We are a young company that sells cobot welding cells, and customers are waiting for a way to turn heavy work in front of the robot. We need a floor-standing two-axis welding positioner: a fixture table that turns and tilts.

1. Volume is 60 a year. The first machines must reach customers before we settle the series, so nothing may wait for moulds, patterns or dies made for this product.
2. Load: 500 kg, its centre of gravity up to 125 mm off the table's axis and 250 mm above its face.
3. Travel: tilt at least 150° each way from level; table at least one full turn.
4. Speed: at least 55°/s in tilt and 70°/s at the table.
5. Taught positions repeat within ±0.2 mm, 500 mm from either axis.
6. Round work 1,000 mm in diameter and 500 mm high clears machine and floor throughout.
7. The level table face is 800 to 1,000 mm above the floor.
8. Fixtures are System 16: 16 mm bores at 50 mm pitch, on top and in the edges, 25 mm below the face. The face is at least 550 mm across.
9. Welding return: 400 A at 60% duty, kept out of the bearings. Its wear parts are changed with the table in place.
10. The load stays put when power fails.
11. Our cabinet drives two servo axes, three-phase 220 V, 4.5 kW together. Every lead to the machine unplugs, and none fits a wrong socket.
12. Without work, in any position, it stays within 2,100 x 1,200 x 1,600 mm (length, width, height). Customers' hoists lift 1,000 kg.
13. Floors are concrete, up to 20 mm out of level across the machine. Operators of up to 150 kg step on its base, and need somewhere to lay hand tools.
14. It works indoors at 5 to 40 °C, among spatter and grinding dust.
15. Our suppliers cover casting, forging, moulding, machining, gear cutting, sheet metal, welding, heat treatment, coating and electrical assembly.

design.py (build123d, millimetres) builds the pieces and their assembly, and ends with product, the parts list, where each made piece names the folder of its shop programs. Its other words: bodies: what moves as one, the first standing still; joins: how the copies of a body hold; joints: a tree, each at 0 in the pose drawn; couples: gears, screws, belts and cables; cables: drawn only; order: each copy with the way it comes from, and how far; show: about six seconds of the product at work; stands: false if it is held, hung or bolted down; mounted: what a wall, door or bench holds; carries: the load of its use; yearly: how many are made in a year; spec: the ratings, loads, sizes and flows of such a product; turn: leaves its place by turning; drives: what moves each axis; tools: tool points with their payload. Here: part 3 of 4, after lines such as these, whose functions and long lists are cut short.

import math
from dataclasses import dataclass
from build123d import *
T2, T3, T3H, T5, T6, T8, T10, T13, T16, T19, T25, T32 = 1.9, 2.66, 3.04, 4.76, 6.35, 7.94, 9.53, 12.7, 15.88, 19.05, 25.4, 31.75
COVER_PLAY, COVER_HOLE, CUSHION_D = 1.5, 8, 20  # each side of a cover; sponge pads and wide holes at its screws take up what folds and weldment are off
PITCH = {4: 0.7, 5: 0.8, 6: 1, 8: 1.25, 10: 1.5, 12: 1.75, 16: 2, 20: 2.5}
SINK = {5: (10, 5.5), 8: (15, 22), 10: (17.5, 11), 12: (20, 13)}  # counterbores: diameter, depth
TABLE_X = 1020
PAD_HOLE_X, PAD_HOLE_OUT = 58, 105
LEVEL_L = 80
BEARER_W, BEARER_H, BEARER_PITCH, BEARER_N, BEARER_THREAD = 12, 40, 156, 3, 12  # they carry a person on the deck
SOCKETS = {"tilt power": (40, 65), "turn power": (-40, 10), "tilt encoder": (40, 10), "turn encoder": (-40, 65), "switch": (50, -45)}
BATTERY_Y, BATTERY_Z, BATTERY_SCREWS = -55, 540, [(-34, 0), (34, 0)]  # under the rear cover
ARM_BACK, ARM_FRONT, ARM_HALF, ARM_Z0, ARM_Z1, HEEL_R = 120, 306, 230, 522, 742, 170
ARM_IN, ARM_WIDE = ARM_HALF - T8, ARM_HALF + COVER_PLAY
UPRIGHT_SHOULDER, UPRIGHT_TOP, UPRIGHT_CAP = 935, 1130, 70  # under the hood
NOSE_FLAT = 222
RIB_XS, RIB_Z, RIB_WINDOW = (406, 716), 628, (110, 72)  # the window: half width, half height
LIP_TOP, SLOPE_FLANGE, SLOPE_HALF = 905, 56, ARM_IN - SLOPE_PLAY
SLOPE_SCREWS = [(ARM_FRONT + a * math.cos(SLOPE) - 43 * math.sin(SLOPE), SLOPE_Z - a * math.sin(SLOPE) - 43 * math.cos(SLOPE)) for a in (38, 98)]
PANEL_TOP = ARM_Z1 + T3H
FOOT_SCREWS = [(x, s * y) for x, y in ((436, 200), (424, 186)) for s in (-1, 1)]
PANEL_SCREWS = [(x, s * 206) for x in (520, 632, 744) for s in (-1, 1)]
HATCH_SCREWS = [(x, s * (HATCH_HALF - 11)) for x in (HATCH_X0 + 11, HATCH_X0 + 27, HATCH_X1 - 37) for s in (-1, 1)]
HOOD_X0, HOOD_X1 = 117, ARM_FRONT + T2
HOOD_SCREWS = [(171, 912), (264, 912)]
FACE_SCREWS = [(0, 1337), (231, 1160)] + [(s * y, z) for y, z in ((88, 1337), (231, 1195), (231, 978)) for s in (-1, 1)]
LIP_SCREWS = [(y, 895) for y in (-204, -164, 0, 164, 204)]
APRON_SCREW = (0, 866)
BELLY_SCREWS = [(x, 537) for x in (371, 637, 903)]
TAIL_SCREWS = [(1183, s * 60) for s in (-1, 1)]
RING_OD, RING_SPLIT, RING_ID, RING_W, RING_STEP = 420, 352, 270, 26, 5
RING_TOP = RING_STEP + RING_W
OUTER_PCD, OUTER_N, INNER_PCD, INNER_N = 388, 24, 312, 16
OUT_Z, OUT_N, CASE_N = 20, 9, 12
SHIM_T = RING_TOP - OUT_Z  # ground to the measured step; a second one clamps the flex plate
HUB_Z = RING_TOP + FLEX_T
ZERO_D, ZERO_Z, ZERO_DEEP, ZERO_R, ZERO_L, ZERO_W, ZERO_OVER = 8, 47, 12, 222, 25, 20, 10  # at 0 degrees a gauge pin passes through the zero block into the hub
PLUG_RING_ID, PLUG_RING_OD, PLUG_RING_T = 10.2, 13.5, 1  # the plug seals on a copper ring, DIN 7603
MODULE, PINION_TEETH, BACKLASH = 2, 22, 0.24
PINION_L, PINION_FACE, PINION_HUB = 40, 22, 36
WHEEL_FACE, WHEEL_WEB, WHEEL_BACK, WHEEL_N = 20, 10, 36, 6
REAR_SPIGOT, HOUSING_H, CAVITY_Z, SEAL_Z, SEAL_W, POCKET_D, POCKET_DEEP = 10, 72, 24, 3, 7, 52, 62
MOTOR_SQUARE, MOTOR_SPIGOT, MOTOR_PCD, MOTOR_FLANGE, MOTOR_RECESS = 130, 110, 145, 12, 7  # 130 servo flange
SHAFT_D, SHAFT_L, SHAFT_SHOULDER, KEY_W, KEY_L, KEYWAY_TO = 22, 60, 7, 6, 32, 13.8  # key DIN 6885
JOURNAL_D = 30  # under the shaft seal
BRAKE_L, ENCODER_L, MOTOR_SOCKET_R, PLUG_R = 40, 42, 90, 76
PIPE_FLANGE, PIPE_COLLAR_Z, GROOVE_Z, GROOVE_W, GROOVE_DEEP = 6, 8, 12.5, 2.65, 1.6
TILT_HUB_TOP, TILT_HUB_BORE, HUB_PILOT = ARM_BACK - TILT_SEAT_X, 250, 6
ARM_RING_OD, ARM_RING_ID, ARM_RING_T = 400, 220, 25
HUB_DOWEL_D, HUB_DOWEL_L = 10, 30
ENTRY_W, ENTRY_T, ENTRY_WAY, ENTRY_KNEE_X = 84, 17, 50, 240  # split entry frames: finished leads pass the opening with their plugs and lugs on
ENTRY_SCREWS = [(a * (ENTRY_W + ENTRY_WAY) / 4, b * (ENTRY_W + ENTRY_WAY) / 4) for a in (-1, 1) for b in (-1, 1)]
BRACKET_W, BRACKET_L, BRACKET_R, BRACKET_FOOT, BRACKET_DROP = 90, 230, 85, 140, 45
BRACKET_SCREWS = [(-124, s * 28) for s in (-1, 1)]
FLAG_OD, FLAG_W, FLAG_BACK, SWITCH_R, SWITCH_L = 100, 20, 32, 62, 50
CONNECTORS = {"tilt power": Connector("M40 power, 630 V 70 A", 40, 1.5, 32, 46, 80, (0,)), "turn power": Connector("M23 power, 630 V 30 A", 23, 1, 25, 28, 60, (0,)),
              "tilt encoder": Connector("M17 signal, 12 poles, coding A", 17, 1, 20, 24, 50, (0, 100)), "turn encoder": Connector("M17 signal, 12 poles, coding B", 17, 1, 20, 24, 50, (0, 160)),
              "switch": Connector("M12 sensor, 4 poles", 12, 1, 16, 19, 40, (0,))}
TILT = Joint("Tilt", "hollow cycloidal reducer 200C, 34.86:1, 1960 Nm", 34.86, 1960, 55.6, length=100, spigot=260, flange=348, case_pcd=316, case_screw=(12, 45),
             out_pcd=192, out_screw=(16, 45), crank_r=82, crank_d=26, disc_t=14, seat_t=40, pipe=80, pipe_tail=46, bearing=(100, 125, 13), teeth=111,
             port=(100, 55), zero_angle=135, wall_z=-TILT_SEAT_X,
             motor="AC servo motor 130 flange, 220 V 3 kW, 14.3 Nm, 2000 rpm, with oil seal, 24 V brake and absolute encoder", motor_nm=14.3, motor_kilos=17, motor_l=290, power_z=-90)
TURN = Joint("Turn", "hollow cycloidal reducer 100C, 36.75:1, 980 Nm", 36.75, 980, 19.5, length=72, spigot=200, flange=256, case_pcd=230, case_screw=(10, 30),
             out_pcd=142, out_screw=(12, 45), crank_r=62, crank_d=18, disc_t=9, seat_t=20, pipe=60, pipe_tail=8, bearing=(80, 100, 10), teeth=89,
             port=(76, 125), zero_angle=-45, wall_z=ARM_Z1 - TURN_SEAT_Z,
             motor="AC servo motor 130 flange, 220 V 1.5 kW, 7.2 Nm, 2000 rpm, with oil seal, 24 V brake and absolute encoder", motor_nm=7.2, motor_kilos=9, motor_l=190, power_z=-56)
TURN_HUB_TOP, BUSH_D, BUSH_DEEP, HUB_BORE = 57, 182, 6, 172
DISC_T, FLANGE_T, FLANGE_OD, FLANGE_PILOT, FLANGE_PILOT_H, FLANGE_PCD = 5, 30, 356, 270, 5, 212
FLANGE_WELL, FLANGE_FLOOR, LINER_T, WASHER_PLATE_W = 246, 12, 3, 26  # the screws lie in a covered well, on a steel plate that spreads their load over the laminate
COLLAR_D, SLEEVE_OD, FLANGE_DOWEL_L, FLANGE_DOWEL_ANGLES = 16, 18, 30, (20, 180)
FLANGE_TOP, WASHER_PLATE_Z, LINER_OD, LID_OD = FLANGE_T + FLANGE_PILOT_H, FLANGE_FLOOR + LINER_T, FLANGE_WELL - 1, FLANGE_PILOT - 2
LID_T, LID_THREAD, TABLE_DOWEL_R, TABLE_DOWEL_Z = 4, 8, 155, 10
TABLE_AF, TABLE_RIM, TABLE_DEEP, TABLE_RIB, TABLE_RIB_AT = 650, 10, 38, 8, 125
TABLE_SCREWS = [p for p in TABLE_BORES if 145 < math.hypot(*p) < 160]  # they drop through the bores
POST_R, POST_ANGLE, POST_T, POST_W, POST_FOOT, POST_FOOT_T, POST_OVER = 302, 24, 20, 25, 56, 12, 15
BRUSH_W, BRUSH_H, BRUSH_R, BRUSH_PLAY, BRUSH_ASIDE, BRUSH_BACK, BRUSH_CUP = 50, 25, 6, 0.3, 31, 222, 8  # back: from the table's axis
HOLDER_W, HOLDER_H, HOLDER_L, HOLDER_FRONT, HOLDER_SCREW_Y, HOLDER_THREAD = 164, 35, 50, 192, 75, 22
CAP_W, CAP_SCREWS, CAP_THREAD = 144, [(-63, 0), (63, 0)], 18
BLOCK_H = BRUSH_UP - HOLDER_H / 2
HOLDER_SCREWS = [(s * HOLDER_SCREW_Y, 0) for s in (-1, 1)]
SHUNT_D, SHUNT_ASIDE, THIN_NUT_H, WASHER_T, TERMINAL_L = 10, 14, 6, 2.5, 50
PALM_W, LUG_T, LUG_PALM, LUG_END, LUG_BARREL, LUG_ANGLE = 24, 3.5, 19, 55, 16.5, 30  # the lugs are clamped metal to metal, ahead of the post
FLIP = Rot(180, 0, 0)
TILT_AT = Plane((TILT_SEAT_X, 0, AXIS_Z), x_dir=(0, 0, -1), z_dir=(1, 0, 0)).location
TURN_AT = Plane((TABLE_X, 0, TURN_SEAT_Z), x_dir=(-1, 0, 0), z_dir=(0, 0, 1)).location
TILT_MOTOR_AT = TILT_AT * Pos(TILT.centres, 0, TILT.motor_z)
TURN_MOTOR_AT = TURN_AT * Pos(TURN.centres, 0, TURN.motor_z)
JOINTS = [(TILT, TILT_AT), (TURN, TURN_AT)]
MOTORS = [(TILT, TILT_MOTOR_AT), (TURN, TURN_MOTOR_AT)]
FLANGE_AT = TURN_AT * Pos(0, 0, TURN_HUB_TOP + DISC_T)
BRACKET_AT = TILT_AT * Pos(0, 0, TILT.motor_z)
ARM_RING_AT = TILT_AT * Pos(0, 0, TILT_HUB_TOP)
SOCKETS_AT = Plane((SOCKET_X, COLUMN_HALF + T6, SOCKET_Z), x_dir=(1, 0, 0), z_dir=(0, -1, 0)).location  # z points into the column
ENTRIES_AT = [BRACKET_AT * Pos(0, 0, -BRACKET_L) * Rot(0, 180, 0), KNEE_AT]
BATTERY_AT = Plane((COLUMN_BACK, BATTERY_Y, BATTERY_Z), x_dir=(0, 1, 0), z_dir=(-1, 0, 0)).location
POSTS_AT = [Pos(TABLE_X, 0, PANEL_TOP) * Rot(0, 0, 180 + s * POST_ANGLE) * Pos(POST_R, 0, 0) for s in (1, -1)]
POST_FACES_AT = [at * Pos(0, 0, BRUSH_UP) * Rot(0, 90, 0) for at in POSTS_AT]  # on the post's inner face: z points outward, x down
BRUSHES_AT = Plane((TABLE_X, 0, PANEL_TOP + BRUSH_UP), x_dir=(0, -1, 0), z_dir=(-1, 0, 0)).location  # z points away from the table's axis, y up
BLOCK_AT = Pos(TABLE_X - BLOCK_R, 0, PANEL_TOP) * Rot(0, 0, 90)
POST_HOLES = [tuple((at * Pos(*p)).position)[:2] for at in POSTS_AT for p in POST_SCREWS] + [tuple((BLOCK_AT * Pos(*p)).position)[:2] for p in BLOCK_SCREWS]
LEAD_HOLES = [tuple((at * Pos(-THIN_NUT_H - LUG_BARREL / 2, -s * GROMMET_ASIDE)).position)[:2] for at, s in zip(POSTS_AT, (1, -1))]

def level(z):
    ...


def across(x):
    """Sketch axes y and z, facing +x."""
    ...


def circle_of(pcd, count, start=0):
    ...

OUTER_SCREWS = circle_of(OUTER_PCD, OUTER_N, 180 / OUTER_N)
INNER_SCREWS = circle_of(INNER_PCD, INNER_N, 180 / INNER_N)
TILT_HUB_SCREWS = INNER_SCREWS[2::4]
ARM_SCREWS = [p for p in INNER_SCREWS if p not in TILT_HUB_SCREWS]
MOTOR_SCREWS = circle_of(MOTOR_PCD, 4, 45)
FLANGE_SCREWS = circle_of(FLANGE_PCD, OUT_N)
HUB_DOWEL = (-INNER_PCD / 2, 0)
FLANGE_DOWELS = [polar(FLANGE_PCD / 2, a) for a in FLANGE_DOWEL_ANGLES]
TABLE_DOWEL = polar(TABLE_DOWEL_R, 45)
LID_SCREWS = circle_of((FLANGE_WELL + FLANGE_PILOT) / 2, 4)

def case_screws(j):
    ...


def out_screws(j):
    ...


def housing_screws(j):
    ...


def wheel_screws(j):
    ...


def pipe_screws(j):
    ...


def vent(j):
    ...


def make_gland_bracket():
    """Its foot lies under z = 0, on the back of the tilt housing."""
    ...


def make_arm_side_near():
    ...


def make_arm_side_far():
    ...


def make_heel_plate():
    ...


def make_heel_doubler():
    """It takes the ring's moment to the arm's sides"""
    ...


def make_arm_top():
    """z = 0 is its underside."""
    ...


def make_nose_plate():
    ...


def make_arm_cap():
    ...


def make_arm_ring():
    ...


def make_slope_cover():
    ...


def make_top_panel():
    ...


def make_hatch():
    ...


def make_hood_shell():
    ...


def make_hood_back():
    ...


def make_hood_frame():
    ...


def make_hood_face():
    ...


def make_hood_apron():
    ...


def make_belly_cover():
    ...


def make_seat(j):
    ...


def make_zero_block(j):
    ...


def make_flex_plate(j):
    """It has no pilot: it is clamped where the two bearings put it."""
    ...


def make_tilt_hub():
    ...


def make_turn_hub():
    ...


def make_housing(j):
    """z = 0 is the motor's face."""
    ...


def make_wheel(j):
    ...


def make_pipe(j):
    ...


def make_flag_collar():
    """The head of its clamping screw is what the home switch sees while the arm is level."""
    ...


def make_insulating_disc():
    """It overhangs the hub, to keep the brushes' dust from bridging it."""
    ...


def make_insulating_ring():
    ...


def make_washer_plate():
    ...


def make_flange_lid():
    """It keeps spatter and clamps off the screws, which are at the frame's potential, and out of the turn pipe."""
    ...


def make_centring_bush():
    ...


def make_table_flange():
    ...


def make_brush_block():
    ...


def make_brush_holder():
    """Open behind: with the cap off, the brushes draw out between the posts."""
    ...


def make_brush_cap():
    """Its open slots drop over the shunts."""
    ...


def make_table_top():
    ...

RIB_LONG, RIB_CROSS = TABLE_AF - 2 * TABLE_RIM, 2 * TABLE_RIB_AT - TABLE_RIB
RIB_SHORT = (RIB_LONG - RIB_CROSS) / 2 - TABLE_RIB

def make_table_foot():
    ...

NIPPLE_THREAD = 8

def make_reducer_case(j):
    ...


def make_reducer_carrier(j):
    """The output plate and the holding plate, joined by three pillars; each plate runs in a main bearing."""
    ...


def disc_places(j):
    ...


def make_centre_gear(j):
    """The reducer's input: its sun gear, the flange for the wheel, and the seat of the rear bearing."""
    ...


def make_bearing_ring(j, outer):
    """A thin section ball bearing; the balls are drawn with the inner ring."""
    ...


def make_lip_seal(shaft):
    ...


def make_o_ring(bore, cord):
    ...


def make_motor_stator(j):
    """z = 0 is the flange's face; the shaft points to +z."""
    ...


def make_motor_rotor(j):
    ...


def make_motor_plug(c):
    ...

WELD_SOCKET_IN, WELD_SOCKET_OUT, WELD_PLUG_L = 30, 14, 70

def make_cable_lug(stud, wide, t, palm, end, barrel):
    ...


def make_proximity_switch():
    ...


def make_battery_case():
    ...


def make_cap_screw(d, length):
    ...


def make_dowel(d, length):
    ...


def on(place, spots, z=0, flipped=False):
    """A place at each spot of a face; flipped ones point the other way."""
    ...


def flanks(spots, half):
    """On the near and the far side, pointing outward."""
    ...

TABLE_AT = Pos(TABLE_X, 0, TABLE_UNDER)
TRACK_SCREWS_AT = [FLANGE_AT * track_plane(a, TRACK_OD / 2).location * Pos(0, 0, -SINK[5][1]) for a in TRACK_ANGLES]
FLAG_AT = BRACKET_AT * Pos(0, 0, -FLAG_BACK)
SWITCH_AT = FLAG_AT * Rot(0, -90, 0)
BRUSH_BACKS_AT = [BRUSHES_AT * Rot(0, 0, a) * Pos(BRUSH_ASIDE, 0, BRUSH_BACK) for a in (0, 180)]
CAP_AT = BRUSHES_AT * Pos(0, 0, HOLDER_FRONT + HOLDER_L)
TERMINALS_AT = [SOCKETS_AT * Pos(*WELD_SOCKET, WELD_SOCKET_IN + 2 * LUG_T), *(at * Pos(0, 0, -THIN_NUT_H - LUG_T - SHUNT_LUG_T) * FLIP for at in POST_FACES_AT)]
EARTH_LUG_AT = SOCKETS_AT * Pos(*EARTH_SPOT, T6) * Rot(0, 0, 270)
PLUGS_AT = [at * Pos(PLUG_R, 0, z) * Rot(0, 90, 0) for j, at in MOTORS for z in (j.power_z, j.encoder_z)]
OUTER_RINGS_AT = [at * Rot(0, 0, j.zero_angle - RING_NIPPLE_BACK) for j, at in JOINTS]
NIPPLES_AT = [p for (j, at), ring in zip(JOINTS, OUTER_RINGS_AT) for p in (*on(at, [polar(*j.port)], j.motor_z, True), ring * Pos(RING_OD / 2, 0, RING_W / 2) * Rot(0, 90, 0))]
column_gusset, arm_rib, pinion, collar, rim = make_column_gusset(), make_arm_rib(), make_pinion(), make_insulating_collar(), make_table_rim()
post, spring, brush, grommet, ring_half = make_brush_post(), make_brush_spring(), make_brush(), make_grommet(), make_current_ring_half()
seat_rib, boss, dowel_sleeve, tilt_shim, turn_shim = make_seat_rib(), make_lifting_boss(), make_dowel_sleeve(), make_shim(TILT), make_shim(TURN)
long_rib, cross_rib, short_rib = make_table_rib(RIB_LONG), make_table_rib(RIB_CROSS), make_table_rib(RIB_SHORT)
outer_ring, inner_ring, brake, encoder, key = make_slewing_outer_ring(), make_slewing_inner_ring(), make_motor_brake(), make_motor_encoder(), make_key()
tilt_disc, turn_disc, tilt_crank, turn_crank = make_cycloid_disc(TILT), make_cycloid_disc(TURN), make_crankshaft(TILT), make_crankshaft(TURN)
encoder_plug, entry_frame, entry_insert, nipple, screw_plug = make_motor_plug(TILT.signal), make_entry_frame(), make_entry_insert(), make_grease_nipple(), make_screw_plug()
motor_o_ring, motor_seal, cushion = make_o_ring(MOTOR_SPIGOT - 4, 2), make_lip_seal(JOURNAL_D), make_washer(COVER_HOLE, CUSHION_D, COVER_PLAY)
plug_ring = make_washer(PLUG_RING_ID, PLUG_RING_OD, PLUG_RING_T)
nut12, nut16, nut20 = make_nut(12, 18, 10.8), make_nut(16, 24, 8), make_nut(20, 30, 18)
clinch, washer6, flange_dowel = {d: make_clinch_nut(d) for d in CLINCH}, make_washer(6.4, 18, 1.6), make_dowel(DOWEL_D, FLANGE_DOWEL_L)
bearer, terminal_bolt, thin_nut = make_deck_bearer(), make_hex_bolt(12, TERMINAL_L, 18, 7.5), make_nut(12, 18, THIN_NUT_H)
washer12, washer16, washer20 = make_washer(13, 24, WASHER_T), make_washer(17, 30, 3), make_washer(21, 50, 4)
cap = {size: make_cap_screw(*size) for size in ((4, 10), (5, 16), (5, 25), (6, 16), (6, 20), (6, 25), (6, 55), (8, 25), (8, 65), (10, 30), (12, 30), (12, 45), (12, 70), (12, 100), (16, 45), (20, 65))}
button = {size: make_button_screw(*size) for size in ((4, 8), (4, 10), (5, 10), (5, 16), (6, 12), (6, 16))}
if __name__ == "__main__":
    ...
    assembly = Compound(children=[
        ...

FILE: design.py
        *[at * washer12 for at in TERMINALS_AT + [face * Pos(0, 0, POST_T) for face in POST_FACES_AT]],  # Terminal washer

        *[at * Pos(0, 0, WASHER_T) * nut12 for at in TERMINALS_AT],  # Terminal nut
        EARTH_LUG_AT * make_cable_lug(6.5, 11, 1.2, 8, 20, 5),  # Earth lug-1
        EARTH_LUG_AT * Pos(0, 0, 1.2) * make_cap_screw(6, 8),  # Earth screw-1
        BATTERY_AT * make_battery_case(),  # Encoder battery-1
        *[at * cap[4, 10] for at in on(BATTERY_AT, BATTERY_SCREWS, 3)],  # Battery screw
        BRACKET_AT * make_gland_bracket(),  # Gland bracket-1
        *[at * cap[6, 16] for at in on(BRACKET_AT, BRACKET_SCREWS, -T5, True)],  # Bracket screw
        *[at * Rot(0, 0, a) * entry_frame for at in ENTRIES_AT for a in (0, 180)],  # Entry frame
        *[at * entry_insert for at in ENTRIES_AT],  # Entry insert
        *[p * cap[5, 25] for at in ENTRIES_AT for p in on(at, ENTRY_SCREWS, ENTRY_T)],  # Entry screw
        FLAG_AT * Rot(0, 0, 180) * make_flag_collar(),  # Flag collar-1
        SWITCH_AT * Pos(0, 0, TILT.pipe / 2 + 12) * make_cap_screw(8, 12),  # Flag screw-1
        SWITCH_AT * Pos(0, 0, SWITCH_R) * make_proximity_switch(),  # Proximity switch-1
        SWITCH_AT * Pos(0, 0, BRACKET_R + T5) * thin_nut,  # Switch nut-1

        *[at * outer_ring for at in OUTER_RINGS_AT],  # Slewing outer ring
        *[at * inner_ring for _, at in JOINTS],  # Slewing inner ring
        *[p * cap[10, 30] for _, at in JOINTS for p in on(at, OUTER_SCREWS, RING_W - SINK[10][1])],  # Slewing ring screw
        *[p * cap[6, 20] for j, at in JOINTS for p in on(at, wheel_screws(j), j.back - WHEEL_BACK + WHEEL_FACE - WHEEL_WEB, True)],  # Wheel screw
        *[p * cap[8, 65] for j, at in JOINTS for p in on(at, housing_screws(j), j.motor_z + SINK[8][1], True)],  # Housing screw
        *[p * cap[5, 16] for j, at in JOINTS for p in on(at, pipe_screws(j), OUT_Z + PIPE_FLANGE)],  # Pipe screw
        *[at * nipple for at in NIPPLES_AT],  # Grease nipple
        *[at * Pos(*vent(j), OUT_Z) * plug_ring for j, at in JOINTS],  # Sealing ring
        *[at * Pos(*vent(j), OUT_Z + PLUG_RING_T) * screw_plug for j, at in JOINTS],  # Grease plug
        *[p * cap[8, 25] for _, at in MOTORS for p in on(at, MOTOR_SCREWS, -MOTOR_FLANGE, True)],  # Motor screw
        *[at * Pos(0, 0, 2 + GROOVE_W / 2) * motor_o_ring for _, at in MOTORS],  # Motor O-ring
        *[at * Pos(0, 0, 6 - SEAL_W) * motor_seal for _, at in MOTORS],  # Motor shaft seal
        *[at * Pos(SHAFT_D / 2 - 3.5, 0, SHAFT_SHOULDER + PINION_L / 2 - 1) * Rot(0, 90, 0) * key for _, at in MOTORS],  # Pinion key
        *[at * Pos(0, 0, SHAFT_SHOULDER) * pinion for _, at in MOTORS],  # Pinion
        *[at * Pos(0, 0, SHAFT_SHOULDER + PINION_L) * washer16 for _, at in MOTORS],  # Pinion washer
        *[at * Pos(0, 0, SHAFT_SHOULDER + PINION_L + 3) * nut16 for _, at in MOTORS],  # Pinion nut
        PLUGS_AT[0] * make_motor_plug(TILT.power),  # Tilt power plug-1
        PLUGS_AT[2] * make_motor_plug(TURN.power),  # Turn power plug-1
        *[at * encoder_plug for at in PLUGS_AT[1::2]],  # Encoder plug

        TILT_AT * make_seat(TILT),  # Tilt seat-1
        TILT_AT * Rot(0, 0, TILT.zero_angle) * Pos(ZERO_R, 0) * make_zero_block(TILT),  # Tilt zero block-1
        TILT_AT * make_reducer_case(TILT),  # Tilt reducer case-1
        TILT_AT * make_reducer_carrier(TILT),  # Tilt reducer carrier-1
        *[TILT_AT * Pos(*p) * tilt_disc for p in disc_places(TILT)],  # Tilt cycloid disc
        *[at * tilt_crank for at in on(TILT_AT, circle_of(2 * TILT.crank_r, 3))],  # Tilt crankshaft
        TILT_AT * make_centre_gear(TILT),  # Tilt centre gear-1
        *[at * cap[TILT.case_screw] for at in on(TILT_AT, case_screws(TILT), TILT.flange_z + SINK[12][1], True)],  # Tilt reducer screw
        TILT_AT * Pos(0, 0, TILT.back + 5) * make_o_ring(TILT.spigot - 6, 3),  # Tilt case O-ring-1
        TILT_AT * Pos(0, 0, TILT.back - WHEEL_BACK) * Rot(0, 0, 180) * make_wheel(TILT),  # Tilt wheel-1
        TILT_AT * Pos(0, 0, TILT.motor_z) * make_housing(TILT),  # Tilt housing-1
        TILT_AT * Pos(0, 0, TILT.motor_z + CAVITY_Z - TILT.bearing[2]) * make_bearing_ring(TILT, True),  # Tilt bearing outer ring-1
        TILT_AT * Pos(0, 0, TILT.motor_z + CAVITY_Z - TILT.bearing[2]) * make_bearing_ring(TILT, False),  # Tilt bearing inner ring-1
        TILT_AT * Pos(0, 0, TILT.motor_z + SEAL_Z) * make_lip_seal(TILT.pipe),  # Tilt lip seal-1
        TILT_AT * make_pipe(TILT),  # Tilt pipe-1
        TILT_AT * Pos(0, 0, GROOVE_Z + GROOVE_W / 2) * make_o_ring(TILT.pipe, 2),  # Tilt pipe O-ring-1
        *[TILT_AT * Pos(0, 0, z) * tilt_shim for z in (OUT_Z, HUB_Z)],  # Tilt shim
        TILT_AT * Pos(0, 0, RING_TOP) * make_flex_plate(TILT),  # Tilt flex plate-1
        TILT_AT * make_tilt_hub(),  # Tilt hub-1
        *[at * cap[TILT.out_screw] for at in on(TILT_AT, out_screws(TILT), HUB_Z + SHIM_T)],  # Tilt carrier screw
        *[at * cap[12, 70] for at in on(TILT_AT, TILT_HUB_SCREWS, TILT_HUB_TOP)],  # Tilt hub screw
        ARM_RING_AT * Pos(*HUB_DOWEL, -HUB_DOWEL_L / 2) * make_dowel(HUB_DOWEL_D, HUB_DOWEL_L),  # Hub dowel-1
        TILT_MOTOR_AT * make_motor_stator(TILT),  # Tilt motor stator-1
        TILT_MOTOR_AT * make_motor_rotor(TILT),  # Tilt motor rotor-1
        TILT_MOTOR_AT * Pos(0, 0, ENCODER_L - TILT.motor_l) * brake,  # Tilt motor brake-1
        TILT_MOTOR_AT * Pos(0, 0, -TILT.motor_l) * encoder,  # Tilt motor encoder-1

        Location() * make_arm_side_near(),  # Arm side near-1
        Location() * make_arm_side_far(),  # Arm side far-1
        Location() * make_heel_plate(),  # Heel plate-1
        across(ARM_BACK + T8).location * make_heel_doubler(),  # Heel doubler-1
        Pos(0, 0, ARM_Z1 - T8) * make_arm_top(),  # Arm top-1
        across(TABLE_X + NOSE_FLAT - T8).location * make_nose_plate(),  # Nose plate-1
        Pos(0, 0, UPRIGHT_TOP - T8) * make_arm_cap(),  # Arm cap-1
        *[across(x).location * arm_rib for x in RIB_XS],  # Arm rib
        ARM_RING_AT * make_arm_ring(),  # Arm ring-1
        *[at * cap[12, 100] for at in on(ARM_RING_AT, ARM_SCREWS, ARM_RING_T)],  # Arm screw
        Location() * make_slope_cover(),  # Slope cover-1
        *[at * FLIP * clinch[6] for at in flanks(SLOPE_SCREWS, SLOPE_HALF - T3H)],  # Slope nut
        *[at * clinch[4] for at in on(across(ARM_FRONT - T3H), [*LIP_SCREWS, APRON_SCREW], 0, True)],  # Lip nut
        *[at * button[6, 16] for at in flanks(SLOPE_SCREWS, ARM_HALF)],  # Slope cover screw
        Pos(0, 0, ARM_Z1) * make_top_panel(),  # Top panel-1
        *[at * button[5, 10] for at in on(level(PANEL_TOP), FOOT_SCREWS + PANEL_SCREWS)],  # Panel screw
        Pos(0, 0, PANEL_TOP) * make_hatch(),  # Hatch-1
        *[at * button[5, 16] for at in on(level(PANEL_TOP + T3H), HATCH_SCREWS)],  # Hatch screw
        Location() * make_hood_shell(),  # Hood shell-1
        across(HOOD_X0).location * make_hood_back(),  # Hood back-1
        across(HOOD_X1 - T5).location * make_hood_frame(),  # Hood frame-1
        across(HOOD_X1).location * make_hood_face(),  # Hood face-1
        across(ARM_FRONT).location * make_hood_apron(),  # Hood apron-1
        *[at * button[6, 12] for at in flanks(HOOD_SCREWS, ARM_WIDE + T2)],  # Hood screw
        *[at * button[4, 8] for at in on(across(HOOD_X1), [APRON_SCREW]) + on(across(HOOD_X1 + T2), FACE_SCREWS)],  # Face screw
        *[at * button[4, 10] for at in on(across(HOOD_X1 + T2), LIP_SCREWS)],  # Lip screw
        Location() * make_belly_cover(),  # Belly cover-1
        *[at * button[6, 12] for at in flanks(BELLY_SCREWS, ARM_WIDE + T2) + on(level(ARM_Z0 - T2), TAIL_SCREWS, 0, True)],  # Belly screw

        TURN_AT * make_seat(TURN),  # Turn seat-1
        TURN_AT * Rot(0, 0, TURN.zero_angle) * Pos(ZERO_R, 0) * make_zero_block(TURN),  # Turn zero block-1
        TURN_AT * make_reducer_case(TURN),  # Turn reducer case-1
        TURN_AT * make_reducer_carrier(TURN),  # Turn reducer carrier-1
        *[TURN_AT * Pos(*p) * turn_disc for p in disc_places(TURN)],  # Turn cycloid disc
        *[at * turn_crank for at in on(TURN_AT, circle_of(2 * TURN.crank_r, 3))],  # Turn crankshaft
        TURN_AT * make_centre_gear(TURN),  # Turn centre gear-1
        *[at * cap[TURN.case_screw] for at in on(TURN_AT, case_screws(TURN), TURN.flange_z + SINK[10][1], True)],  # Turn reducer screw
        TURN_AT * Pos(0, 0, TURN.back + 5) * make_o_ring(TURN.spigot - 6, 3),  # Turn case O-ring-1
        TURN_AT * Pos(0, 0, TURN.back - WHEEL_BACK) * Rot(0, 0, 180) * make_wheel(TURN),  # Turn wheel-1
        TURN_AT * Pos(0, 0, TURN.motor_z) * make_housing(TURN),  # Turn housing-1
        TURN_AT * Pos(0, 0, TURN.motor_z + CAVITY_Z - TURN.bearing[2]) * make_bearing_ring(TURN, True),  # Turn bearing outer ring-1
        TURN_AT * Pos(0, 0, TURN.motor_z + CAVITY_Z - TURN.bearing[2]) * make_bearing_ring(TURN, False),  # Turn bearing inner ring-1
        TURN_AT * Pos(0, 0, TURN.motor_z + SEAL_Z) * make_lip_seal(TURN.pipe),  # Turn lip seal-1
        TURN_AT * make_pipe(TURN),  # Turn pipe-1
        TURN_AT * Pos(0, 0, GROOVE_Z + GROOVE_W / 2) * make_o_ring(TURN.pipe, 2),  # Turn pipe O-ring-1
        *[TURN_AT * Pos(0, 0, z) * turn_shim for z in (OUT_Z, HUB_Z)],  # Turn shim
        TURN_AT * Pos(0, 0, RING_TOP) * make_flex_plate(TURN),  # Turn flex plate-1
        TURN_AT * make_turn_hub(),  # Turn hub-1
        *[at * cap[TURN.out_screw] for at in on(TURN_AT, out_screws(TURN), HUB_Z + SHIM_T)],  # Turn carrier screw
        *[at * cap[12, 30] for at in on(TURN_AT, INNER_SCREWS, TURN_HUB_TOP - SINK[12][1])],  # Turn hub screw
        TURN_MOTOR_AT * make_motor_stator(TURN),  # Turn motor stator-1
        TURN_MOTOR_AT * make_motor_rotor(TURN),  # Turn motor rotor-1
        TURN_MOTOR_AT * Pos(0, 0, ENCODER_L - TURN.motor_l) * brake,  # Turn motor brake-1
        TURN_MOTOR_AT * Pos(0, 0, -TURN.motor_l) * encoder,  # Turn motor encoder-1

        TURN_AT * Pos(0, 0, TURN_HUB_TOP - BUSH_DEEP) * make_centring_bush(),  # Centring bush-1
        TURN_AT * Pos(0, 0, TURN_HUB_TOP) * make_insulating_disc(),  # Insulating disc-1
        FLANGE_AT * make_table_flange(),  # Table flange-1
        *[FLANGE_AT * Rot(0, 0, a) * ring_half for a in (0, 180)],  # Current ring half
        *[at * button[5, 16] for at in TRACK_SCREWS_AT],  # Current ring screw
        *[at * collar for at in on(FLANGE_AT, FLANGE_SCREWS, -DISC_T)],  # Insulating collar
        *[at * flange_dowel for at in on(FLANGE_AT, FLANGE_DOWELS, FLANGE_FLOOR - 1 - FLANGE_DOWEL_L)],  # Flange dowel
        *[at * dowel_sleeve for at in on(FLANGE_AT, FLANGE_DOWELS, FLANGE_FLOOR)],  # Dowel sleeve
        FLANGE_AT * Pos(0, 0, FLANGE_FLOOR) * make_insulating_ring(),  # Insulating ring-1
        FLANGE_AT * Pos(0, 0, WASHER_PLATE_Z) * make_washer_plate(),  # Washer plate-1
        *[at * cap[12, 45] for at in on(FLANGE_AT, FLANGE_SCREWS, WASHER_PLATE_Z + T6)],  # Flange screw
        FLANGE_AT * Pos(0, 0, FLANGE_TOP) * make_flange_lid(),  # Flange lid-1
        *[at * button[4, 10] for at in on(FLANGE_AT, LID_SCREWS, FLANGE_TOP + LID_T)],  # Lid screw
        FLANGE_AT * Pos(*TABLE_DOWEL, TABLE_DOWEL_Z) * make_dowel(HUB_DOWEL_D, HUB_DOWEL_L),  # Table dowel-1
        *[at * Rot(90, 0, 0) * post for at in POSTS_AT],  # Brush post
        *[at * washer6 for at in on(level(PANEL_TOP + POST_FOOT_T), POST_HOLES)],  # Post washer
        *[at * cap[6, 25] for at in on(level(PANEL_TOP + POST_FOOT_T + 1.6), POST_HOLES)],  # Post screw
        BLOCK_AT * make_brush_block(),  # Brush block-1
        BRUSHES_AT * Pos(0, 0, HOLDER_FRONT) * make_brush_holder(),  # Brush holder-1
        *[at * cap[6, 55] for at in on(BLOCK_AT, HOLDER_SCREWS, BLOCK_H + HOLDER_H)],  # Holder screw
        CAP_AT * make_brush_cap(),  # Brush cap-1
        *[at * cap[6, 20] for at in on(CAP_AT, CAP_SCREWS, T5)],  # Brush cap screw
        *[at * Pos(0, 0, POST_T + WASHER_T) * terminal_bolt for at in POST_FACES_AT],  # Terminal bolt
        *[at * Pos(0, 0, -THIN_NUT_H) * thin_nut for at in POST_FACES_AT],  # Lug nut
        *[at * Pos(0, 0, -BRUSH_CUP) * spring for at in BRUSH_BACKS_AT],  # Brush spring
        *[at * brush for at in BRUSH_BACKS_AT],  # Brush
        *[at * grommet for at in on(level(PANEL_TOP), LEAD_HOLES)],  # Grommet
        TABLE_AT * Pos(0, 0, TABLE_DEEP) * make_table_top(),  # Table top-1
        *[TABLE_AT * Rot(0, 0, 45 * k) * Pos(0, -TABLE_AF / 2) * rim for k in range(8)],  # Table rim
        *[TABLE_AT * Pos(0, s * TABLE_RIB_AT) * long_rib for s in (-1, 1)],  # Long rib
        *[TABLE_AT * Pos(s * TABLE_RIB_AT, 0) * Rot(0, 0, 90) * cross_rib for s in (-1, 1)],  # Cross rib
        *[TABLE_AT * Pos(a * TABLE_RIB_AT, b * (RIB_LONG - RIB_SHORT) / 2) * Rot(0, 0, 90) * short_rib for b in (-1, 1) for a in (-1, 1)],  # Short rib
        FLANGE_AT * Pos(0, 0, FLANGE_T) * make_table_foot(),  # Table foot-1
        *[at * cap[8, 25] for at in on(TABLE_AT, TABLE_SCREWS)],  # Table screw
    ])

# ---------------------------------------------------------------- product
X, Y, Z = (1, 0, 0), (0, 1, 0), (0, 0, 1)
NX, NY, NZ = (-1, 0, 0), (0, -1, 0), (0, 0, -1)
GREY, BLUE = "#33363b paint", "#0a4fc0 paint"
S235, S355, DC01, C45, LAMINATE = "mild steel S235", "structural steel S355", "steel DC01", "steel C45", "phenolic laminate"
GEAR_STEEL, SPRING_STEEL, DX51D, BRASS = "case-hardening steel 16MnCr5", "spring steel", "galvanised steel DX51D", "brass C360"


def made(material, finish, *names):
    return {name: {"folder": name.lower().replace(" ", "_"), "material": material, "finish": finish} for name in names}


def standard(size, finish, *names):
    return {name: {"bought": size, "finish": finish} for name in names}


def unit(what, material, finish, grams, threads=()):
    return {"bought": what, "material": material, "finish": finish, "grams": round(grams), "threads": list(threads)}


def threads(spots, d, z0, z1, pitch=None, male=False):
    return [{"male": male, "d": d, "pitch": pitch or PITCH[d], "from": [x, y, z0], "to": [x, y, z1]} for x, y in spots]


def stud(d, z0, z1, pitch=None):
    return threads([(0, 0)], d, z0, z1, pitch, True)


def side_thread(d, pitch, x0, x1, z, male=True):
    return [{"male": male, "d": d, "pitch": pitch, "from": [x0, 0, z], "to": [x1, 0, z]}]


def socket_thread(c, z):
    return side_thread(c.d, c.pitch, PLUG_R, MOTOR_SOCKET_R, z)


def motor_plug(c, what):
    return unit(f"keyed circular plug {what}", "zinc", "nickel", 0.2 * c.d**2, threads([(0, 0)], c.d, 0, MOTOR_SOCKET_R - PLUG_R, c.pitch))


def joint_pieces(j):
    n, kilo = j.name, 1000 * j.kilos
    bearing = "thin section bearing {} x {} x {}, radial".format(*j.bearing)
    wheel_face, motor = j.back - WHEEL_BACK + WHEEL_FACE, 1000 * j.motor_kilos - 2100
    return {
        **made(S355, GREY, f"{n} seat"), **made(C45, "blackened steel", f"{n} hub", f"{n} pipe"), **made(GEAR_STEEL, "steel", f"{n} wheel"),
        **made("aluminium 6061-T6", "aluminium", f"{n} housing"), **made(C45, "ground steel", f"{n} shim"), **made(SPRING_STEEL, "blackened steel", f"{n} flex plate"),
        **made(S235, GREY, f"{n} zero block"),
        f"{n} power plug": motor_plug(j.power, j.power.what),
        f"{n} reducer case": unit(j.reducer, "steel", "blackened steel", 0.42 * kilo, threads(housing_screws(j), 8, j.flange_z, -j.seat_t)),
        f"{n} reducer carrier": unit(j.reducer, "steel", "ground steel", 0.35 * kilo, threads(out_screws(j), j.out_screw[0], OUT_Z, OUT_Z - 24) + threads(pipe_screws(j), 5, OUT_Z, OUT_Z - 12)
                                     + threads([vent(j)], 10, OUT_Z, OUT_Z - 12, 1)),
        f"{n} cycloid disc": unit(j.reducer, "bearing steel", "ground steel", 0.06 * kilo),
        f"{n} crankshaft": unit(j.reducer, "steel", "steel", 0.013 * kilo),
        f"{n} centre gear": unit(j.reducer, "steel", "steel", 0.071 * kilo, threads(wheel_screws(j), 6, wheel_face, wheel_face + 12)),
        f"{n} bearing outer ring": unit(bearing, "bearing steel", "ground steel", 1.1 * j.bearing[1]),
        f"{n} bearing inner ring": unit(bearing, "bearing steel", "ground steel", 1.3 * j.bearing[0]),
        f"{n} lip seal": unit(f"rotary shaft seal {j.pipe} x {j.pipe + 20} x {SEAL_W}, type A, NBR", "rubber NBR", "black rubber", 0.55 * j.pipe),
        f"{n} case O-ring": {"bought": f"ORING {j.spigot - 6}x3", "material": "rubber NBR"},
        f"{n} pipe O-ring": {"bought": f"ORING {j.pipe}x2", "material": "rubber NBR"},
        f"{n} motor stator": unit(j.motor, "steel", "black paint", 0.72 * motor, socket_thread(j.power, j.power_z)),
        f"{n} motor rotor": unit(j.motor, "steel", "steel", 0.28 * motor, stud(16, SHAFT_SHOULDER + PINION_L - 1, SHAFT_L, 1.5)),
        f"{n} motor brake": unit(j.motor, "steel", "black paint", 1800),
        f"{n} motor encoder": unit(j.motor, "aluminium", "black plastic", 300, socket_thread(j.signal, ENCODER_L / 2)),
        **standard("ISO4762 M{}x{}".format(*j.case_screw), "blackened steel", f"{n} reducer screw"),
        **standard("ISO4762 M{}x{}".format(*j.out_screw), "blackened steel", f"{n} carrier screw"),
    }


SLEWING = "crossed roller slewing bearing 270 x 420 x 31, preloaded and sealed, static moment 30 kNm"
ENTRY = "split cable entry frame with slit strain-relief insert, for 16, 16, 11 and 8 mm leads"
PIECES = {
    **made(S235, GREY, "Side rail", "End rail", "Cross rail", "Threaded sleeve", "Foot pad", "Foot gusset", "Foot plate", "Column shell", "Column back", "Column shelf", "Column top",
           "Top bar", "Top tray", "Column doubler", "Column gusset", "Socket plate", "Arm side near", "Arm side far", "Heel plate", "Arm top", "Nose plate", "Arm cap", "Arm rib", "Slope cover",
           "Heel doubler", "Deck bearer", "Seat rib", "Lifting boss"),
    **made(S235, "zinc steel", "Gland bracket", "Top panel", "Hatch", "Washer plate", "Brush cap"),
    **made(DC01, "#74787f paint", "Tread deck"),
    **made(DX51D, "zinc steel", "Channel strip", "Cable channel"),
    **made(DC01, BLUE, "Rear cover", "Hood shell", "Hood back", "Hood face", "Hood apron", "Belly cover"), **made(S235, BLUE, "Hood frame"),
    **made(S355, GREY, "Arm ring"),
    **made(C45, "blackened steel", "Flag collar", "Table flange"),
    **made(GEAR_STEEL, "steel", "Pinion"),
    **made(LAMINATE, "#2a2522 plastic", "Insulating disc", "Centring bush", "Insulating collar", "Insulating ring", "Dowel sleeve", "Flange lid", "Brush post", "Brush block"),
    **made(BRASS, "brass", "Current ring half", "Brush holder"),
    **made("stainless steel 304", "stainless steel", "Brush spring"),
    **made(S355, "ground steel", "Table top"),
    **made(S355, "blackened steel", "Table rim", "Long rib", "Cross rib", "Short rib", "Table foot"),
    **joint_pieces(TILT), **joint_pieces(TURN),
    "Slewing outer ring": unit(SLEWING, "bearing steel", "ground steel", 7400, side_thread(10, 1, RING_OD / 2, RING_OD / 2 - NIPPLE_THREAD, RING_W / 2, False)),
    "Slewing inner ring": unit(SLEWING, "bearing steel", "blackened steel", 7200, threads(INNER_SCREWS, 12, RING_TOP, RING_STEP)),
    "Motor O-ring": {"bought": f"ORING {MOTOR_SPIGOT - 4}x2", "material": "rubber NBR"},
    "Pinion key": unit("parallel key DIN6885 A 6 x 6 x 32", C45, "steel", 9),
    "Motor shaft seal": unit(f"rotary shaft seal {JOURNAL_D} x {JOURNAL_D + 20} x {SEAL_W}, type A, NBR", "rubber NBR", "black rubber", 12),
    "Encoder plug": motor_plug(TILT.signal, "M17 signal, 12 poles"),
    **{f"{name.capitalize()} socket": unit(f"keyed circular panel socket {c.what}, M{c.mount} x 1.5 mount", "zinc", "nickel", 0.13 * c.d**2, stud(c.mount, 0, -12, 1.5))
       for name, c in CONNECTORS.items()},
    "Welding socket": unit("insulated welding panel socket 70-95 mm2, 13 mm bayonet, 500 A", "PA6", "black plastic", 160, stud(32, 0, -WELD_SOCKET_IN, 1.5) + stud(12, -WELD_SOCKET_IN, -WELD_SOCKET_IN - 24)),
    "Welding plug": unit("welding cable plug 70-95 mm2, 13 mm bayonet, 500 A", "brass", "black rubber", 170),
    "Cable lug": unit("bare ring terminal 70 mm2, M12, long palm", "copper, tinned", "tin", 42),
    "Shunt lug": unit("bare ring terminal 50 mm2, M12, crimped on the brush's shunt", "copper, tinned", "tin", 28),
    "Earth lug": unit("crimped earth lug for 6 mm2 and an M6 screw", "copper, tinned", "tin", 2),
    "Entry frame": unit(ENTRY, "PA6", "black plastic", 35),
    "Entry insert": unit(ENTRY, "rubber NBR", "grey rubber", 40),
    "Cover pad": unit(f"self-adhesive EPDM sponge washer {CUSHION_D} x {COVER_HOLE} x 2", "foam", "black rubber", 1),  # drawn as squeezed
    "Grommet": unit("split rubber grommet for a 28 mm hole, 16 mm cable, 3 mm panel", "rubber", "black rubber", 5),
    "Proximity switch": unit("inductive proximity switch M12 x 1, 4 mm, 24 V PNP", "brass", "nickel", 25, stud(12, 0, SWITCH_L - 6, 1)),
    "Encoder battery": unit("encoder battery case with a 3.6 V lithium cell, fuse and blocking diode", "ABS", "black plastic", 45),
    "Brush": unit("copper-graphite welding earth brush 50 x 25, radiused, with a 50 mm2 shunt, 350 A", "copper graphite", "copper", 240),
    "Grease nipple": unit("cone head lubricator M10 x 1, straight", "zinc steel", "zinc steel", 6, stud(10, 0, -5.5, 1)),
    "Grease plug": unit("screw plug DIN908 M10x1, steel, hexagon socket 5", S235, "zinc steel", 7, stud(10, 0, -8, 1)),
    "Sealing ring": {"bought": "flat sealing ring DIN 7603 10 x 13.5 x 1, copper, for M10", "material": "copper, annealed", "finish": "copper"},
    "Levelling screw": unit("levelling set screw DIN913 M20 x 80", "steel", "zinc steel", 170, stud(20, 0, LEVEL_L)),
    "Levelling washer": unit("large washer M20, 50 x 4", "steel", "zinc steel", 50),
    "Post washer": unit("large washer ISO7093 M6, 18 x 1.6", "steel", "zinc steel", 3),
    "Floor anchor": unit("concrete anchor bolt M12 with hexagon head and washer", "steel", "zinc steel", 60),
    **standard("ISO4032 M20", "zinc steel", "Levelling nut"),
    **standard("ISO4032 M12", "brass", "Terminal nut"),
    **standard("ISO4035 M12", "brass", "Lug nut"),
    **standard(f"ISO4017 M12x{TERMINAL_L}", "brass", "Terminal bolt"),
    **standard("ISO4035 M12x1", "nickel", "Switch nut"),
    **standard("ISO4035 M16x1.5", "blackened steel", "Pinion nut"),
    **standard("ISO7089 M12", "brass", "Terminal washer"),
    **standard("ISO7089 M16", "blackened steel", "Pinion washer"),
    **standard("ISO2338 12x40", "steel", "Column dowel"),

    **standard("ISO2338 12x30", "steel", "Flange dowel"),
    **standard("ISO2338 10x30", "steel", "Hub dowel", "Table dowel"),
    **standard("ISO7380 M4x8", "stainless steel", "Face screw"),
    **standard("ISO7380 M4x10", "stainless steel", "Lip screw", "Lid screw"),
    **standard("ISO7380 M5x16", "stainless steel", "Channel screw", "Hatch screw", "Current ring screw"),
    **standard("ISO7380 M5x10", "stainless steel", "Panel screw"),
    **standard("ISO7380 M6x12", "stainless steel", "Rear cover screw", "Hood screw", "Belly screw"),
    **standard("ISO7380 M6x16", "stainless steel", "Slope cover screw", "Socket plate screw"),
    **standard("CLINCH M4", "zinc steel", "Lip nut"), **standard("CLINCH M6", "zinc steel", "Slope nut"),
    **{name: {"bought": f"ISO4762 M{size}", "finish": "blackened steel"} for name, size in {
        "Column screw": "20x65", "Earth screw": "6x8", "Battery screw": "4x10", "Bracket screw": "6x16", "Flag screw": "8x12", "Slewing ring screw": "10x30", "Wheel screw": "6x20",
        "Housing screw": "8x65", "Pipe screw": "5x16", "Motor screw": "8x25", "Arm screw": "12x100", "Entry screw": "5x25", "Tilt hub screw": "12x70", "Turn hub screw": "12x30",
        "Flange screw": "12x45", "Post screw": "6x25", "Holder screw": "6x55", "Brush cap screw": "6x20", "Table screw": "8x25"}.items()},
}
PIECES["Foot pad"]["threads"] = threads([(PAD_HOLE_X, -PAD_HOLE_OUT)], 20, 0, T25)


def one(*names):
    return [f"{name}-1" for name in names]


def many(name, count, first=1):
    return [f"{name}-{k}" for k in range(first, first + count)]


def share(j, name, count=1):
    """This joint's copies of a piece that both joints use."""
    return many(name, count, 1 + count * (j is TURN))


def own(j, *names):
    return one(*(f"{j.name} {name}" for name in names))


def reducer_inside(j):
    return own(j, "reducer carrier") + many(f"{j.name} cycloid disc", 2) + many(f"{j.name} crankshaft", 3)


def motor_case(j):
    return own(j, "motor stator", "motor brake", "motor encoder")


def fixed_side(j):
    return [*own(j, "seat", "zero block", "reducer case", "case O-ring", "housing", "bearing outer ring", "lip seal", "power plug"), *motor_case(j), *many(f"{j.name} reducer screw", CASE_N),
            *(c for name, count in (("Slewing outer ring", 1), ("Slewing ring screw", OUTER_N), ("Housing screw", 6), ("Grease nipple", 2), ("Motor screw", 4),
                                    ("Motor O-ring", 1), ("Motor shaft seal", 1), ("Encoder plug", 1)) for c in share(j, name, count))]


def output_side(j):
    return [*own(j, "hub", "flex plate", "pipe", "pipe O-ring"), *many(f"{j.name} shim", 2), *reducer_inside(j), *many(f"{j.name} carrier screw", OUT_N),
            *share(j, "Slewing inner ring"), *share(j, "Pipe screw", 4), *share(j, "Sealing ring"), *share(j, "Grease plug")]


def gear_bodies(j):
    return {f"{j.name.lower()} gear": own(j, "centre gear", "wheel", "bearing inner ring") + share(j, "Wheel screw", WHEEL_N),
            f"{j.name.lower()} rotor": own(j, "motor rotor") + [share(j, name)[0] for name in ("Pinion", "Pinion key", "Pinion washer", "Pinion nut")]}


def point(place, *local):
    return [round(v, 2) for v in (place * Pos(*local)).position]


def way(place, *local):
    return [round(v, 4) for v in (place * Pos(*local)).position - place.position]


def hinges(j, at, base, link, reach):
    n, axis = j.name.lower(), way(at, *Z)
    return [{"name": n, "type": "hinge", "on": base, "moves": link, "at": point(at, 0, 0, RING_TOP / 2), "axis": axis, "range": [-reach, reach]},
            {"name": f"{n} gear", "type": "hinge", "on": base, "moves": f"{n} gear", "at": point(at, 0, 0, j.motor_z + CAVITY_Z), "axis": axis},
            {"name": f"{n} rotor", "type": "hinge", "on": base, "moves": f"{n} rotor", "at": point(at, j.centres, 0, j.motor_z), "axis": axis}]


def couples(j):
    n = j.name.lower()
    return [{"follows": f"{n} gear", "drive": n, "ratio": -j.ratio, "between": own(j, "centre gear", "reducer carrier"), "unit": True},
            {"follows": f"{n} rotor", "drive": f"{n} gear", "ratio": -j.teeth / PINION_TEETH, "between": share(j, "Pinion") + own(j, "wheel")}]


def drive(j, speed):
    """Rated: the motor's torque through both stages at 80%, and no more than the reducer bears. Peak: the reducer's."""
    return {"joint": j.name.lower(), "by": own(j, "motor stator", "motor rotor"), "rated": min(j.rated, 0.8 * j.motor_nm * j.total // 10 * 10), "peak": 2.5 * j.rated, "speed": speed, "brake": True}


def welds(a, others):
    """MAG fillet and butt welds, dressed where they show. The turn seat is welded to the top plate on the bench, from both sides; its upper seam is dressed flush."""
    return [[a, b, "weld"] for b in others]


SIDE_RAILS, END_RAILS, SLEEVES, PADS, RIMS = many("Side rail", 2), many("End rail", 2), many("Threaded sleeve", 8), many("Foot pad", 4), many("Table rim", 8)
BEARERS = many("Deck bearer", BEARER_N)
ARM_SIDES, TABLE_RIBS = one("Arm side near", "Arm side far"), many("Long rib", 2) + many("Cross rib", 2) + many("Short rib", 4)
CUSHIONS = {"Rear cover-1": many("Cover pad", 6), "Hood shell-1": many("Cover pad", 4, 7), "Belly cover-1": many("Cover pad", 6, 11)}
JOINS = [
    *(w for k, r in enumerate(SIDE_RAILS) for w in welds(r, END_RAILS + one("Cross rail", "Tread deck") + BEARERS + SLEEVES[k:6:2] + PADS[2 * k:2 * k + 2] + many("Foot gusset", 2, 2 * k + 1))),
    *welds("Cross rail-1", SLEEVES[6:]), *welds("Tread deck-1", END_RAILS[1:] + BEARERS), *([p, g, "weld"] for p, g in zip(PADS, many("Foot gusset", 4))),
    *welds("Column shell-1", one("Foot plate", "Column back", "Column shelf", "Column top", "Top bar", "Column doubler", "Tilt seat", "Tilt zero block") + many("Column gusset", 2) + many("Seat rib", 2)),
    *welds("Foot plate-1", one("Column back", "Column doubler") + many("Column gusset", 2)), *welds("Column top-1", one("Top tray", "Lifting boss")),
    *(w for side in ARM_SIDES for w in welds(side, one("Heel plate", "Heel doubler", "Arm top", "Nose plate", "Arm cap") + many("Arm rib", 2))),
    *welds("Heel plate-1", one("Arm ring", "Arm cap", "Nose plate") + many("Arm rib", 2)),
    *welds("Arm top-1", [*one("Turn seat", "Turn zero block", "Nose plate", "Heel doubler"), "Arm rib-2", "Lifting boss-2"]),  # the first rib is shut in, and welded on three sides
    *welds("Heel doubler-1", one("Heel plate", "Arm ring", "Arm cap")),
    *welds("Hood shell-1", one("Hood back", "Hood frame")),
    *welds("Table top-1", RIMS + TABLE_RIBS), *welds("Table foot-1", TABLE_RIBS[:4]),
    *([d, "Foot plate-1", "press"] for d in many("Column dowel", 2)), ["Hub dowel-1", "Tilt hub-1", "press"], ["Table dowel-1", "Table flange-1", "press"],
    *([d, "Turn hub-1", "press"] for d in many("Flange dowel", 2)), *([s, "Table flange-1", "press"] for s in many("Dowel sleeve", 2)),
    *([p, cover, "glue"] for cover, pads in CUSHIONS.items() for p in pads),
    *([n, "Slope cover-1", "press"] for n in many("Slope nut", 4) + many("Lip nut", 6)),
    *([*own(j, a, b), "press"] for j in (TILT, TURN) for a, b in (("lip seal", "housing"), ("bearing inner ring", "centre gear"))),  # their makers' oversize is not drawn
    *([*share(j, "Motor shaft seal"), *own(j, "motor stator"), "press"] for j in (TILT, TURN)),
    *([g, "Top panel-1", "snap"] for g in many("Grommet", 2)),
    *([*own(j, "case O-ring", "reducer case"), "snap"] for j in (TILT, TURN)),  # stretched into its groove
    ["Welding plug-1", "Welding socket-1", "press"],  # a bayonet that locks with a twist
    # the pinion nuts, and all screws on the joints, are set with thread locker; it is not listed as glue
]


def put(copies, side=None, travel=150):
    return {"put": copies, "from": list(side), "travel": travel} if side else {"put": copies}


def singly(copies, side, travel):
    return [put([c], side, travel) for c in copies]


def group(name, steps, side=None, travel=150):
    return [{"group": name, "steps": steps}, put([f"@{name}"], side, travel)]


def both_flanks(name, count):
    return [put(many(name, count), NY, 30), put(many(name, count, count + 1), Y, 30)]


def padded(cover):
    pads = CUSHIONS[cover]
    return [put(pads[:len(pads) // 2], Y, 20), put(pads[len(pads) // 2:], NY, 20)]


def entry_order(k):
    at, halves = ENTRIES_AT[k], many("Entry frame", 2, 2 * k + 1)
    return [*group(f"entry {k + 1}", [put([f"Entry insert-{k + 1}"]), put(halves[:1], way(at, *Y), 50), put(halves[1:], way(at, *NY), 50)], way(at, *Z), 130),
            put(many("Entry screw", 4, 4 * k + 1), way(at, *Z), 50)]


def joint_order(j, at, dowels, hub_screws):
    """The centre gear's bearing and the hub's dowels are pressed at the bench, so that no press force passes a bearing. The reducer slides in on two guide studs in the seat's threads;
    it is set true to the slewing ring within 0.01, by a dial gauge carried round on the inner ring, before its screws get their last turn and the flex plate is clamped.
    The housing covers those screws, so it goes on last, once the axis has been run round by its wheel and found free."""
    n, out, back, (nipple, ring_nipple), (shim, clamp) = j.name.lower(), way(at, *Z), way(at, *NZ), share(j, "Grease nipple", 2), many(f"{j.name} shim", 2)
    return [
        put(share(j, "Slewing outer ring") + share(j, "Slewing inner ring"), out), put(share(j, "Slewing ring screw", OUTER_N), out, 50),
        put([ring_nipple], way(OUTER_RINGS_AT[j is TURN], *X), 30),
        *group(f"{n} reducer", [put(own(j, "reducer case", "centre gear") + reducer_inside(j)), put(own(j, "case O-ring"), back, 30), put(own(j, "wheel"), back, 50),
                                put(share(j, "Wheel screw", WHEEL_N), back, 40), put(own(j, "bearing outer ring", "bearing inner ring"), back, 40),
                                *singly(share(j, "Sealing ring") + share(j, "Grease plug"), out, 30)], back, 450),
        put(many(f"{j.name} reducer screw", CASE_N), back, 450),
        *group(f"{n} pipe", [put(own(j, "pipe")), put(own(j, "pipe O-ring"), back, 220)], out, 260), put(share(j, "Pipe screw", 4), out, 50),
        *singly([shim, *own(j, "flex plate"), clamp], out, 150), put(many(f"{j.name} carrier screw", OUT_N), out, 120),
        *group(f"{n} hub", [put(own(j, "hub")), put(dowels, out, 40)], out), put(many(f"{j.name} hub screw", hub_screws), out),
        *group(f"{n} housing", [put(own(j, "housing")), put(own(j, "lip seal"), out, 90), put([nipple], back, 30)], back, 400), put(share(j, "Housing screw", 6), back, 400),
    ]


def motor_order(j, at):
    n, out, back, aside = j.name.lower(), way(at, *Z), way(at, *NZ), way(at, *X)
    return [
        *group(f"{n} motor", [put(motor_case(j) + own(j, "motor rotor")), put(share(j, "Motor shaft seal"), out, 70), put(share(j, "Motor O-ring"), out, 70), put(share(j, "Pinion key"), aside, 80),
                              *(put(share(j, name), out, 70) for name in ("Pinion", "Pinion washer", "Pinion nut"))], back, 400),
        put(share(j, "Motor screw", 4), back, 400), *({"put": [c], "path": [[16 * v for v in aside], [400 * v for v in back]]} for c in own(j, "power plug") + share(j, "Encoder plug")),
    ]


def bolt_order(k):
    inward, outward = way(POST_FACES_AT[k], *NZ), way(POST_FACES_AT[k], *Z)
    return [*singly([f"Terminal washer-{k + 4}", f"Terminal bolt-{k + 1}"], outward, 60), *singly([f"Lug nut-{k + 1}", f"Cable lug-{k + 3}"], inward, 30)]


def shunt_order(k):
    return singly([f"Shunt lug-{k + 1}", f"Terminal washer-{k + 2}", f"Terminal nut-{k + 2}"], way(POST_FACES_AT[k], *NZ), 20)


ORDER = [
    *group("base", [put(one("Cross rail")), put(SIDE_RAILS[:1], NY), put(SIDE_RAILS[1:], Y), put(END_RAILS[:1], NX), put(END_RAILS[1:], X), put(SLEEVES, Z), put(PADS, NZ),
                    put(many("Foot gusset", 4), Z), put(BEARERS, Z), put(one("Tread deck"), Z)]),
    put(many("Levelling screw", 4), Z), put(many("Levelling washer", 4), Z), put(many("Levelling nut", 4), Z), put(many("Floor anchor", 4), Z),
    put(one("Channel strip"), Z), put(one("Cable channel"), Z), put(many("Channel screw", 3), Z),
    *group("column", [put(one("Foot plate")), put(one("Column shell"), Z), put(one("Tilt seat"), X), put(one("Tilt zero block"), X),
                      put(one("Column shelf") + many("Seat rib", 2), NX, 400), *group("column top", [put(one("Column top")), put(one("Lifting boss"), NZ)], Z), put(one("Top tray"), Z),
                      put(one("Column back"), NX), put(one("Top bar"), Z), put(one("Column doubler"), X), put(many("Column gusset", 2), X)], Z),
    put(many("Column dowel", 2), Z, 60), put(many("Column screw", 8), Z, 100),
    put(one("Encoder battery"), NX), put(many("Battery screw", 2), NX),
    *joint_order(TILT, TILT_AT, one("Hub dowel"), len(TILT_HUB_SCREWS)),
    *group("flag", [put(one("Flag collar")), put(one("Flag screw"), Z, 30)], NX, 400), *motor_order(TILT, TILT_AT),
    *group("gland bracket", [put(one("Gland bracket")), put(one("Proximity switch"), Z), put(one("Switch nut"), Z)], NX, 400),
    put(many("Bracket screw", 2), NX, 400),
    *group("socket plate", [put(one("Socket plate")), put(one(*(f"{name.capitalize()} socket" for name in SOCKETS)), Y), put(one("Welding socket"), Y), *singly(many("Cable lug", 2), NY, 50),
                            *singly(one("Terminal washer", "Terminal nut", "Earth lug", "Earth screw"), NY, 50)], Y),
    put(many("Socket plate screw", 4), Y), put(one("Welding plug"), Y),
    *group("arm", [put(one("Heel plate")), put(one("Heel doubler"), X, 100), put(many("Arm rib", 2), Z, 300), put(ARM_SIDES[:1], NY), put(ARM_SIDES[1:], Y),
                   *group("arm top", [put(one("Arm top")), put(one("Turn seat"), Z), put(one("Turn zero block"), Z), put(["Lifting boss-2"], NZ)], Z, 500),
                   put(one("Arm ring"), NX), put(one("Arm cap"), Z), put(one("Nose plate"), X),
                   *joint_order(TURN, TURN_AT, many("Flange dowel", 2), INNER_N), *motor_order(TURN, TURN_AT)], X, 200),
    put(many("Arm screw", len(ARM_SCREWS)), X, 400),
    *entry_order(0), *entry_order(1),
    *group("top panel", [put(one("Top panel")), put(many("Grommet", 2), Z)], Z),
    *group("slope cover", [put(one("Slope cover")), put(many("Slope nut", 2), Y, 20), put(many("Slope nut", 2, 3), NY, 20), put(many("Lip nut", 6), NX, 20)], Z, 500),
    *both_flanks("Slope cover screw", 2), put(many("Panel screw", len(FOOT_SCREWS + PANEL_SCREWS)), Z),
    put(one("Hatch"), Z), put(many("Hatch screw", len(HATCH_SCREWS)), Z),
    put(many("Brush post", 2), Z), put(many("Post washer", 4), Z), put(many("Post screw", 4), Z), *bolt_order(0), *bolt_order(1),
    put(one("Brush block"), Z), put(many("Post washer", 2, 5), Z), put(many("Post screw", 2, 5), Z),
    put(one("Centring bush"), Z), put(one("Insulating disc"), Z),
    *group("table flange", [put(one("Table flange")), put(["Current ring half-1"], way(FLANGE_AT, *Y)), put(["Current ring half-2"], way(FLANGE_AT, *NY)),
                            *(put([f"Current ring screw-{k}"], way(at, *Z), 50) for k, at in enumerate(TRACK_SCREWS_AT, 1)), put(many("Dowel sleeve", 2) + one("Table dowel"), Z)], Z),
    put(many("Insulating collar", OUT_N), Z), *singly(one("Insulating ring", "Washer plate"), Z, 150), put(many("Flange screw", OUT_N), Z), put(one("Flange lid"), Z), put(many("Lid screw", 4), Z),
    put(one("Brush holder"), Z), put(many("Holder screw", 2), Z), put(many("Brush", 2), NX, 70), put(many("Brush spring", 2), NX, 70), put(one("Brush cap"), NX, 10), put(many("Brush cap screw", 2), NX, 30),
    *shunt_order(0), *shunt_order(1),
    *group("table", [put(one("Table top")), put(TABLE_RIBS[:2], NZ), put(TABLE_RIBS[2:], NZ), *singly(RIMS + one("Table foot"), NZ, 100)], Z), put(many("Table screw", 12), Z),
    put(one("Hood apron"), X, 100), put(one("Face screw"), X, 30),
    *group("hood", [put(one("Hood shell")), put(one("Hood back"), NX), put(one("Hood frame"), X), *padded("Hood shell-1")], Z, 400), *both_flanks("Hood screw", 2),
    put(one("Hood face"), X, 100), put(many("Face screw", len(FACE_SCREWS), 2), X, 30), put(many("Lip screw", len(LIP_SCREWS)), X, 30),
    *group("belly cover", [put(one("Belly cover")), *padded("Belly cover-1")], NZ), *both_flanks("Belly screw", 3), put(many("Belly screw", 2, 7), NZ, 30),
    *group("rear cover", [put(one("Rear cover")), *padded("Rear cover-1")], NX, 200), *both_flanks("Rear cover screw", 3), put(many("Rear cover screw", 4, 7), Z, 30),
]

ARM = [*ARM_SIDES, *one("Heel plate", "Heel doubler", "Arm top", "Nose plate", "Arm cap", "Arm ring", "Slope cover", "Top panel", "Hatch", "Hood shell", "Hood back", "Hood frame", "Hood face",
                        "Hood apron", "Belly cover", "Hub dowel", "Flag collar", "Flag screw", "Brush block", "Brush holder", "Brush cap"), *output_side(TILT), *fixed_side(TURN),
       *(c for row in (("Arm rib", 2), ("Lifting boss", 1, 2), ("Tilt hub screw", len(TILT_HUB_SCREWS)), ("Arm screw", len(ARM_SCREWS)),
                       ("Entry frame", 2, 3), ("Entry insert", 1, 2), ("Entry screw", 4, 5), ("Slope cover screw", 4), ("Slope nut", 4),
                       ("Panel screw", len(FOOT_SCREWS + PANEL_SCREWS)), ("Hatch screw", len(HATCH_SCREWS)), ("Hood screw", 4), ("Lip screw", len(LIP_SCREWS)),
                       ("Lip nut", 6), ("Face screw", len(FACE_SCREWS) + 1), ("Belly screw", 8), ("Cover pad", 10, 7), ("Brush post", 2), ("Post washer", len(POST_HOLES)),
                       ("Post screw", len(POST_HOLES)), ("Holder screw", 2), ("Brush cap screw", 2), ("Brush spring", 2), ("Brush", 2), ("Grommet", 2), ("Cable lug", 2, 3), ("Shunt lug", 2),
                       ("Terminal bolt", 2), ("Lug nut", 2), ("Terminal washer", 4, 2), ("Terminal nut", 2, 2)) for c in many(*row))]
TABLE = [*one("Table top", "Table foot", "Table flange", "Table dowel", "Insulating disc", "Insulating ring", "Washer plate", "Flange lid", "Centring bush"),
         *RIMS, *TABLE_RIBS, *output_side(TURN),
         *(c for row in (("Turn hub screw", INNER_N), ("Current ring half", 2), ("Current ring screw", len(TRACK_SCREWS_AT)), ("Insulating collar", OUT_N), ("Flange screw", OUT_N), ("Flange dowel", 2), ("Dowel sleeve", 2),
                         ("Lid screw", 4), ("Table screw", 12)) for c in many(*row))]


def cable(d, finish, *runs):
    """runs: a body, then (point, direction) pairs on it."""
    return {"d": d, "finish": finish, "through": [[body, list(p), list(heading)] for body, *points in runs for p, heading in points]}


def from_socket(name):
    return point(SOCKETS_AT, *SOCKETS[name], 12), NY


def from_lug(at, end=LUG_END, barrel=LUG_BARREL):
    return point(at, end, 0, barrel / 2), way(at, *X)


def into(end):
    return end[0], [-v for v in end[1]]


def to_plug(k):
    length = [c.plug_l for j in (TILT, TURN) for c in (j.power, j.signal)][k]
    return point(PLUGS_AT[k], 0, 0, length), way(PLUGS_AT[k], *NZ)
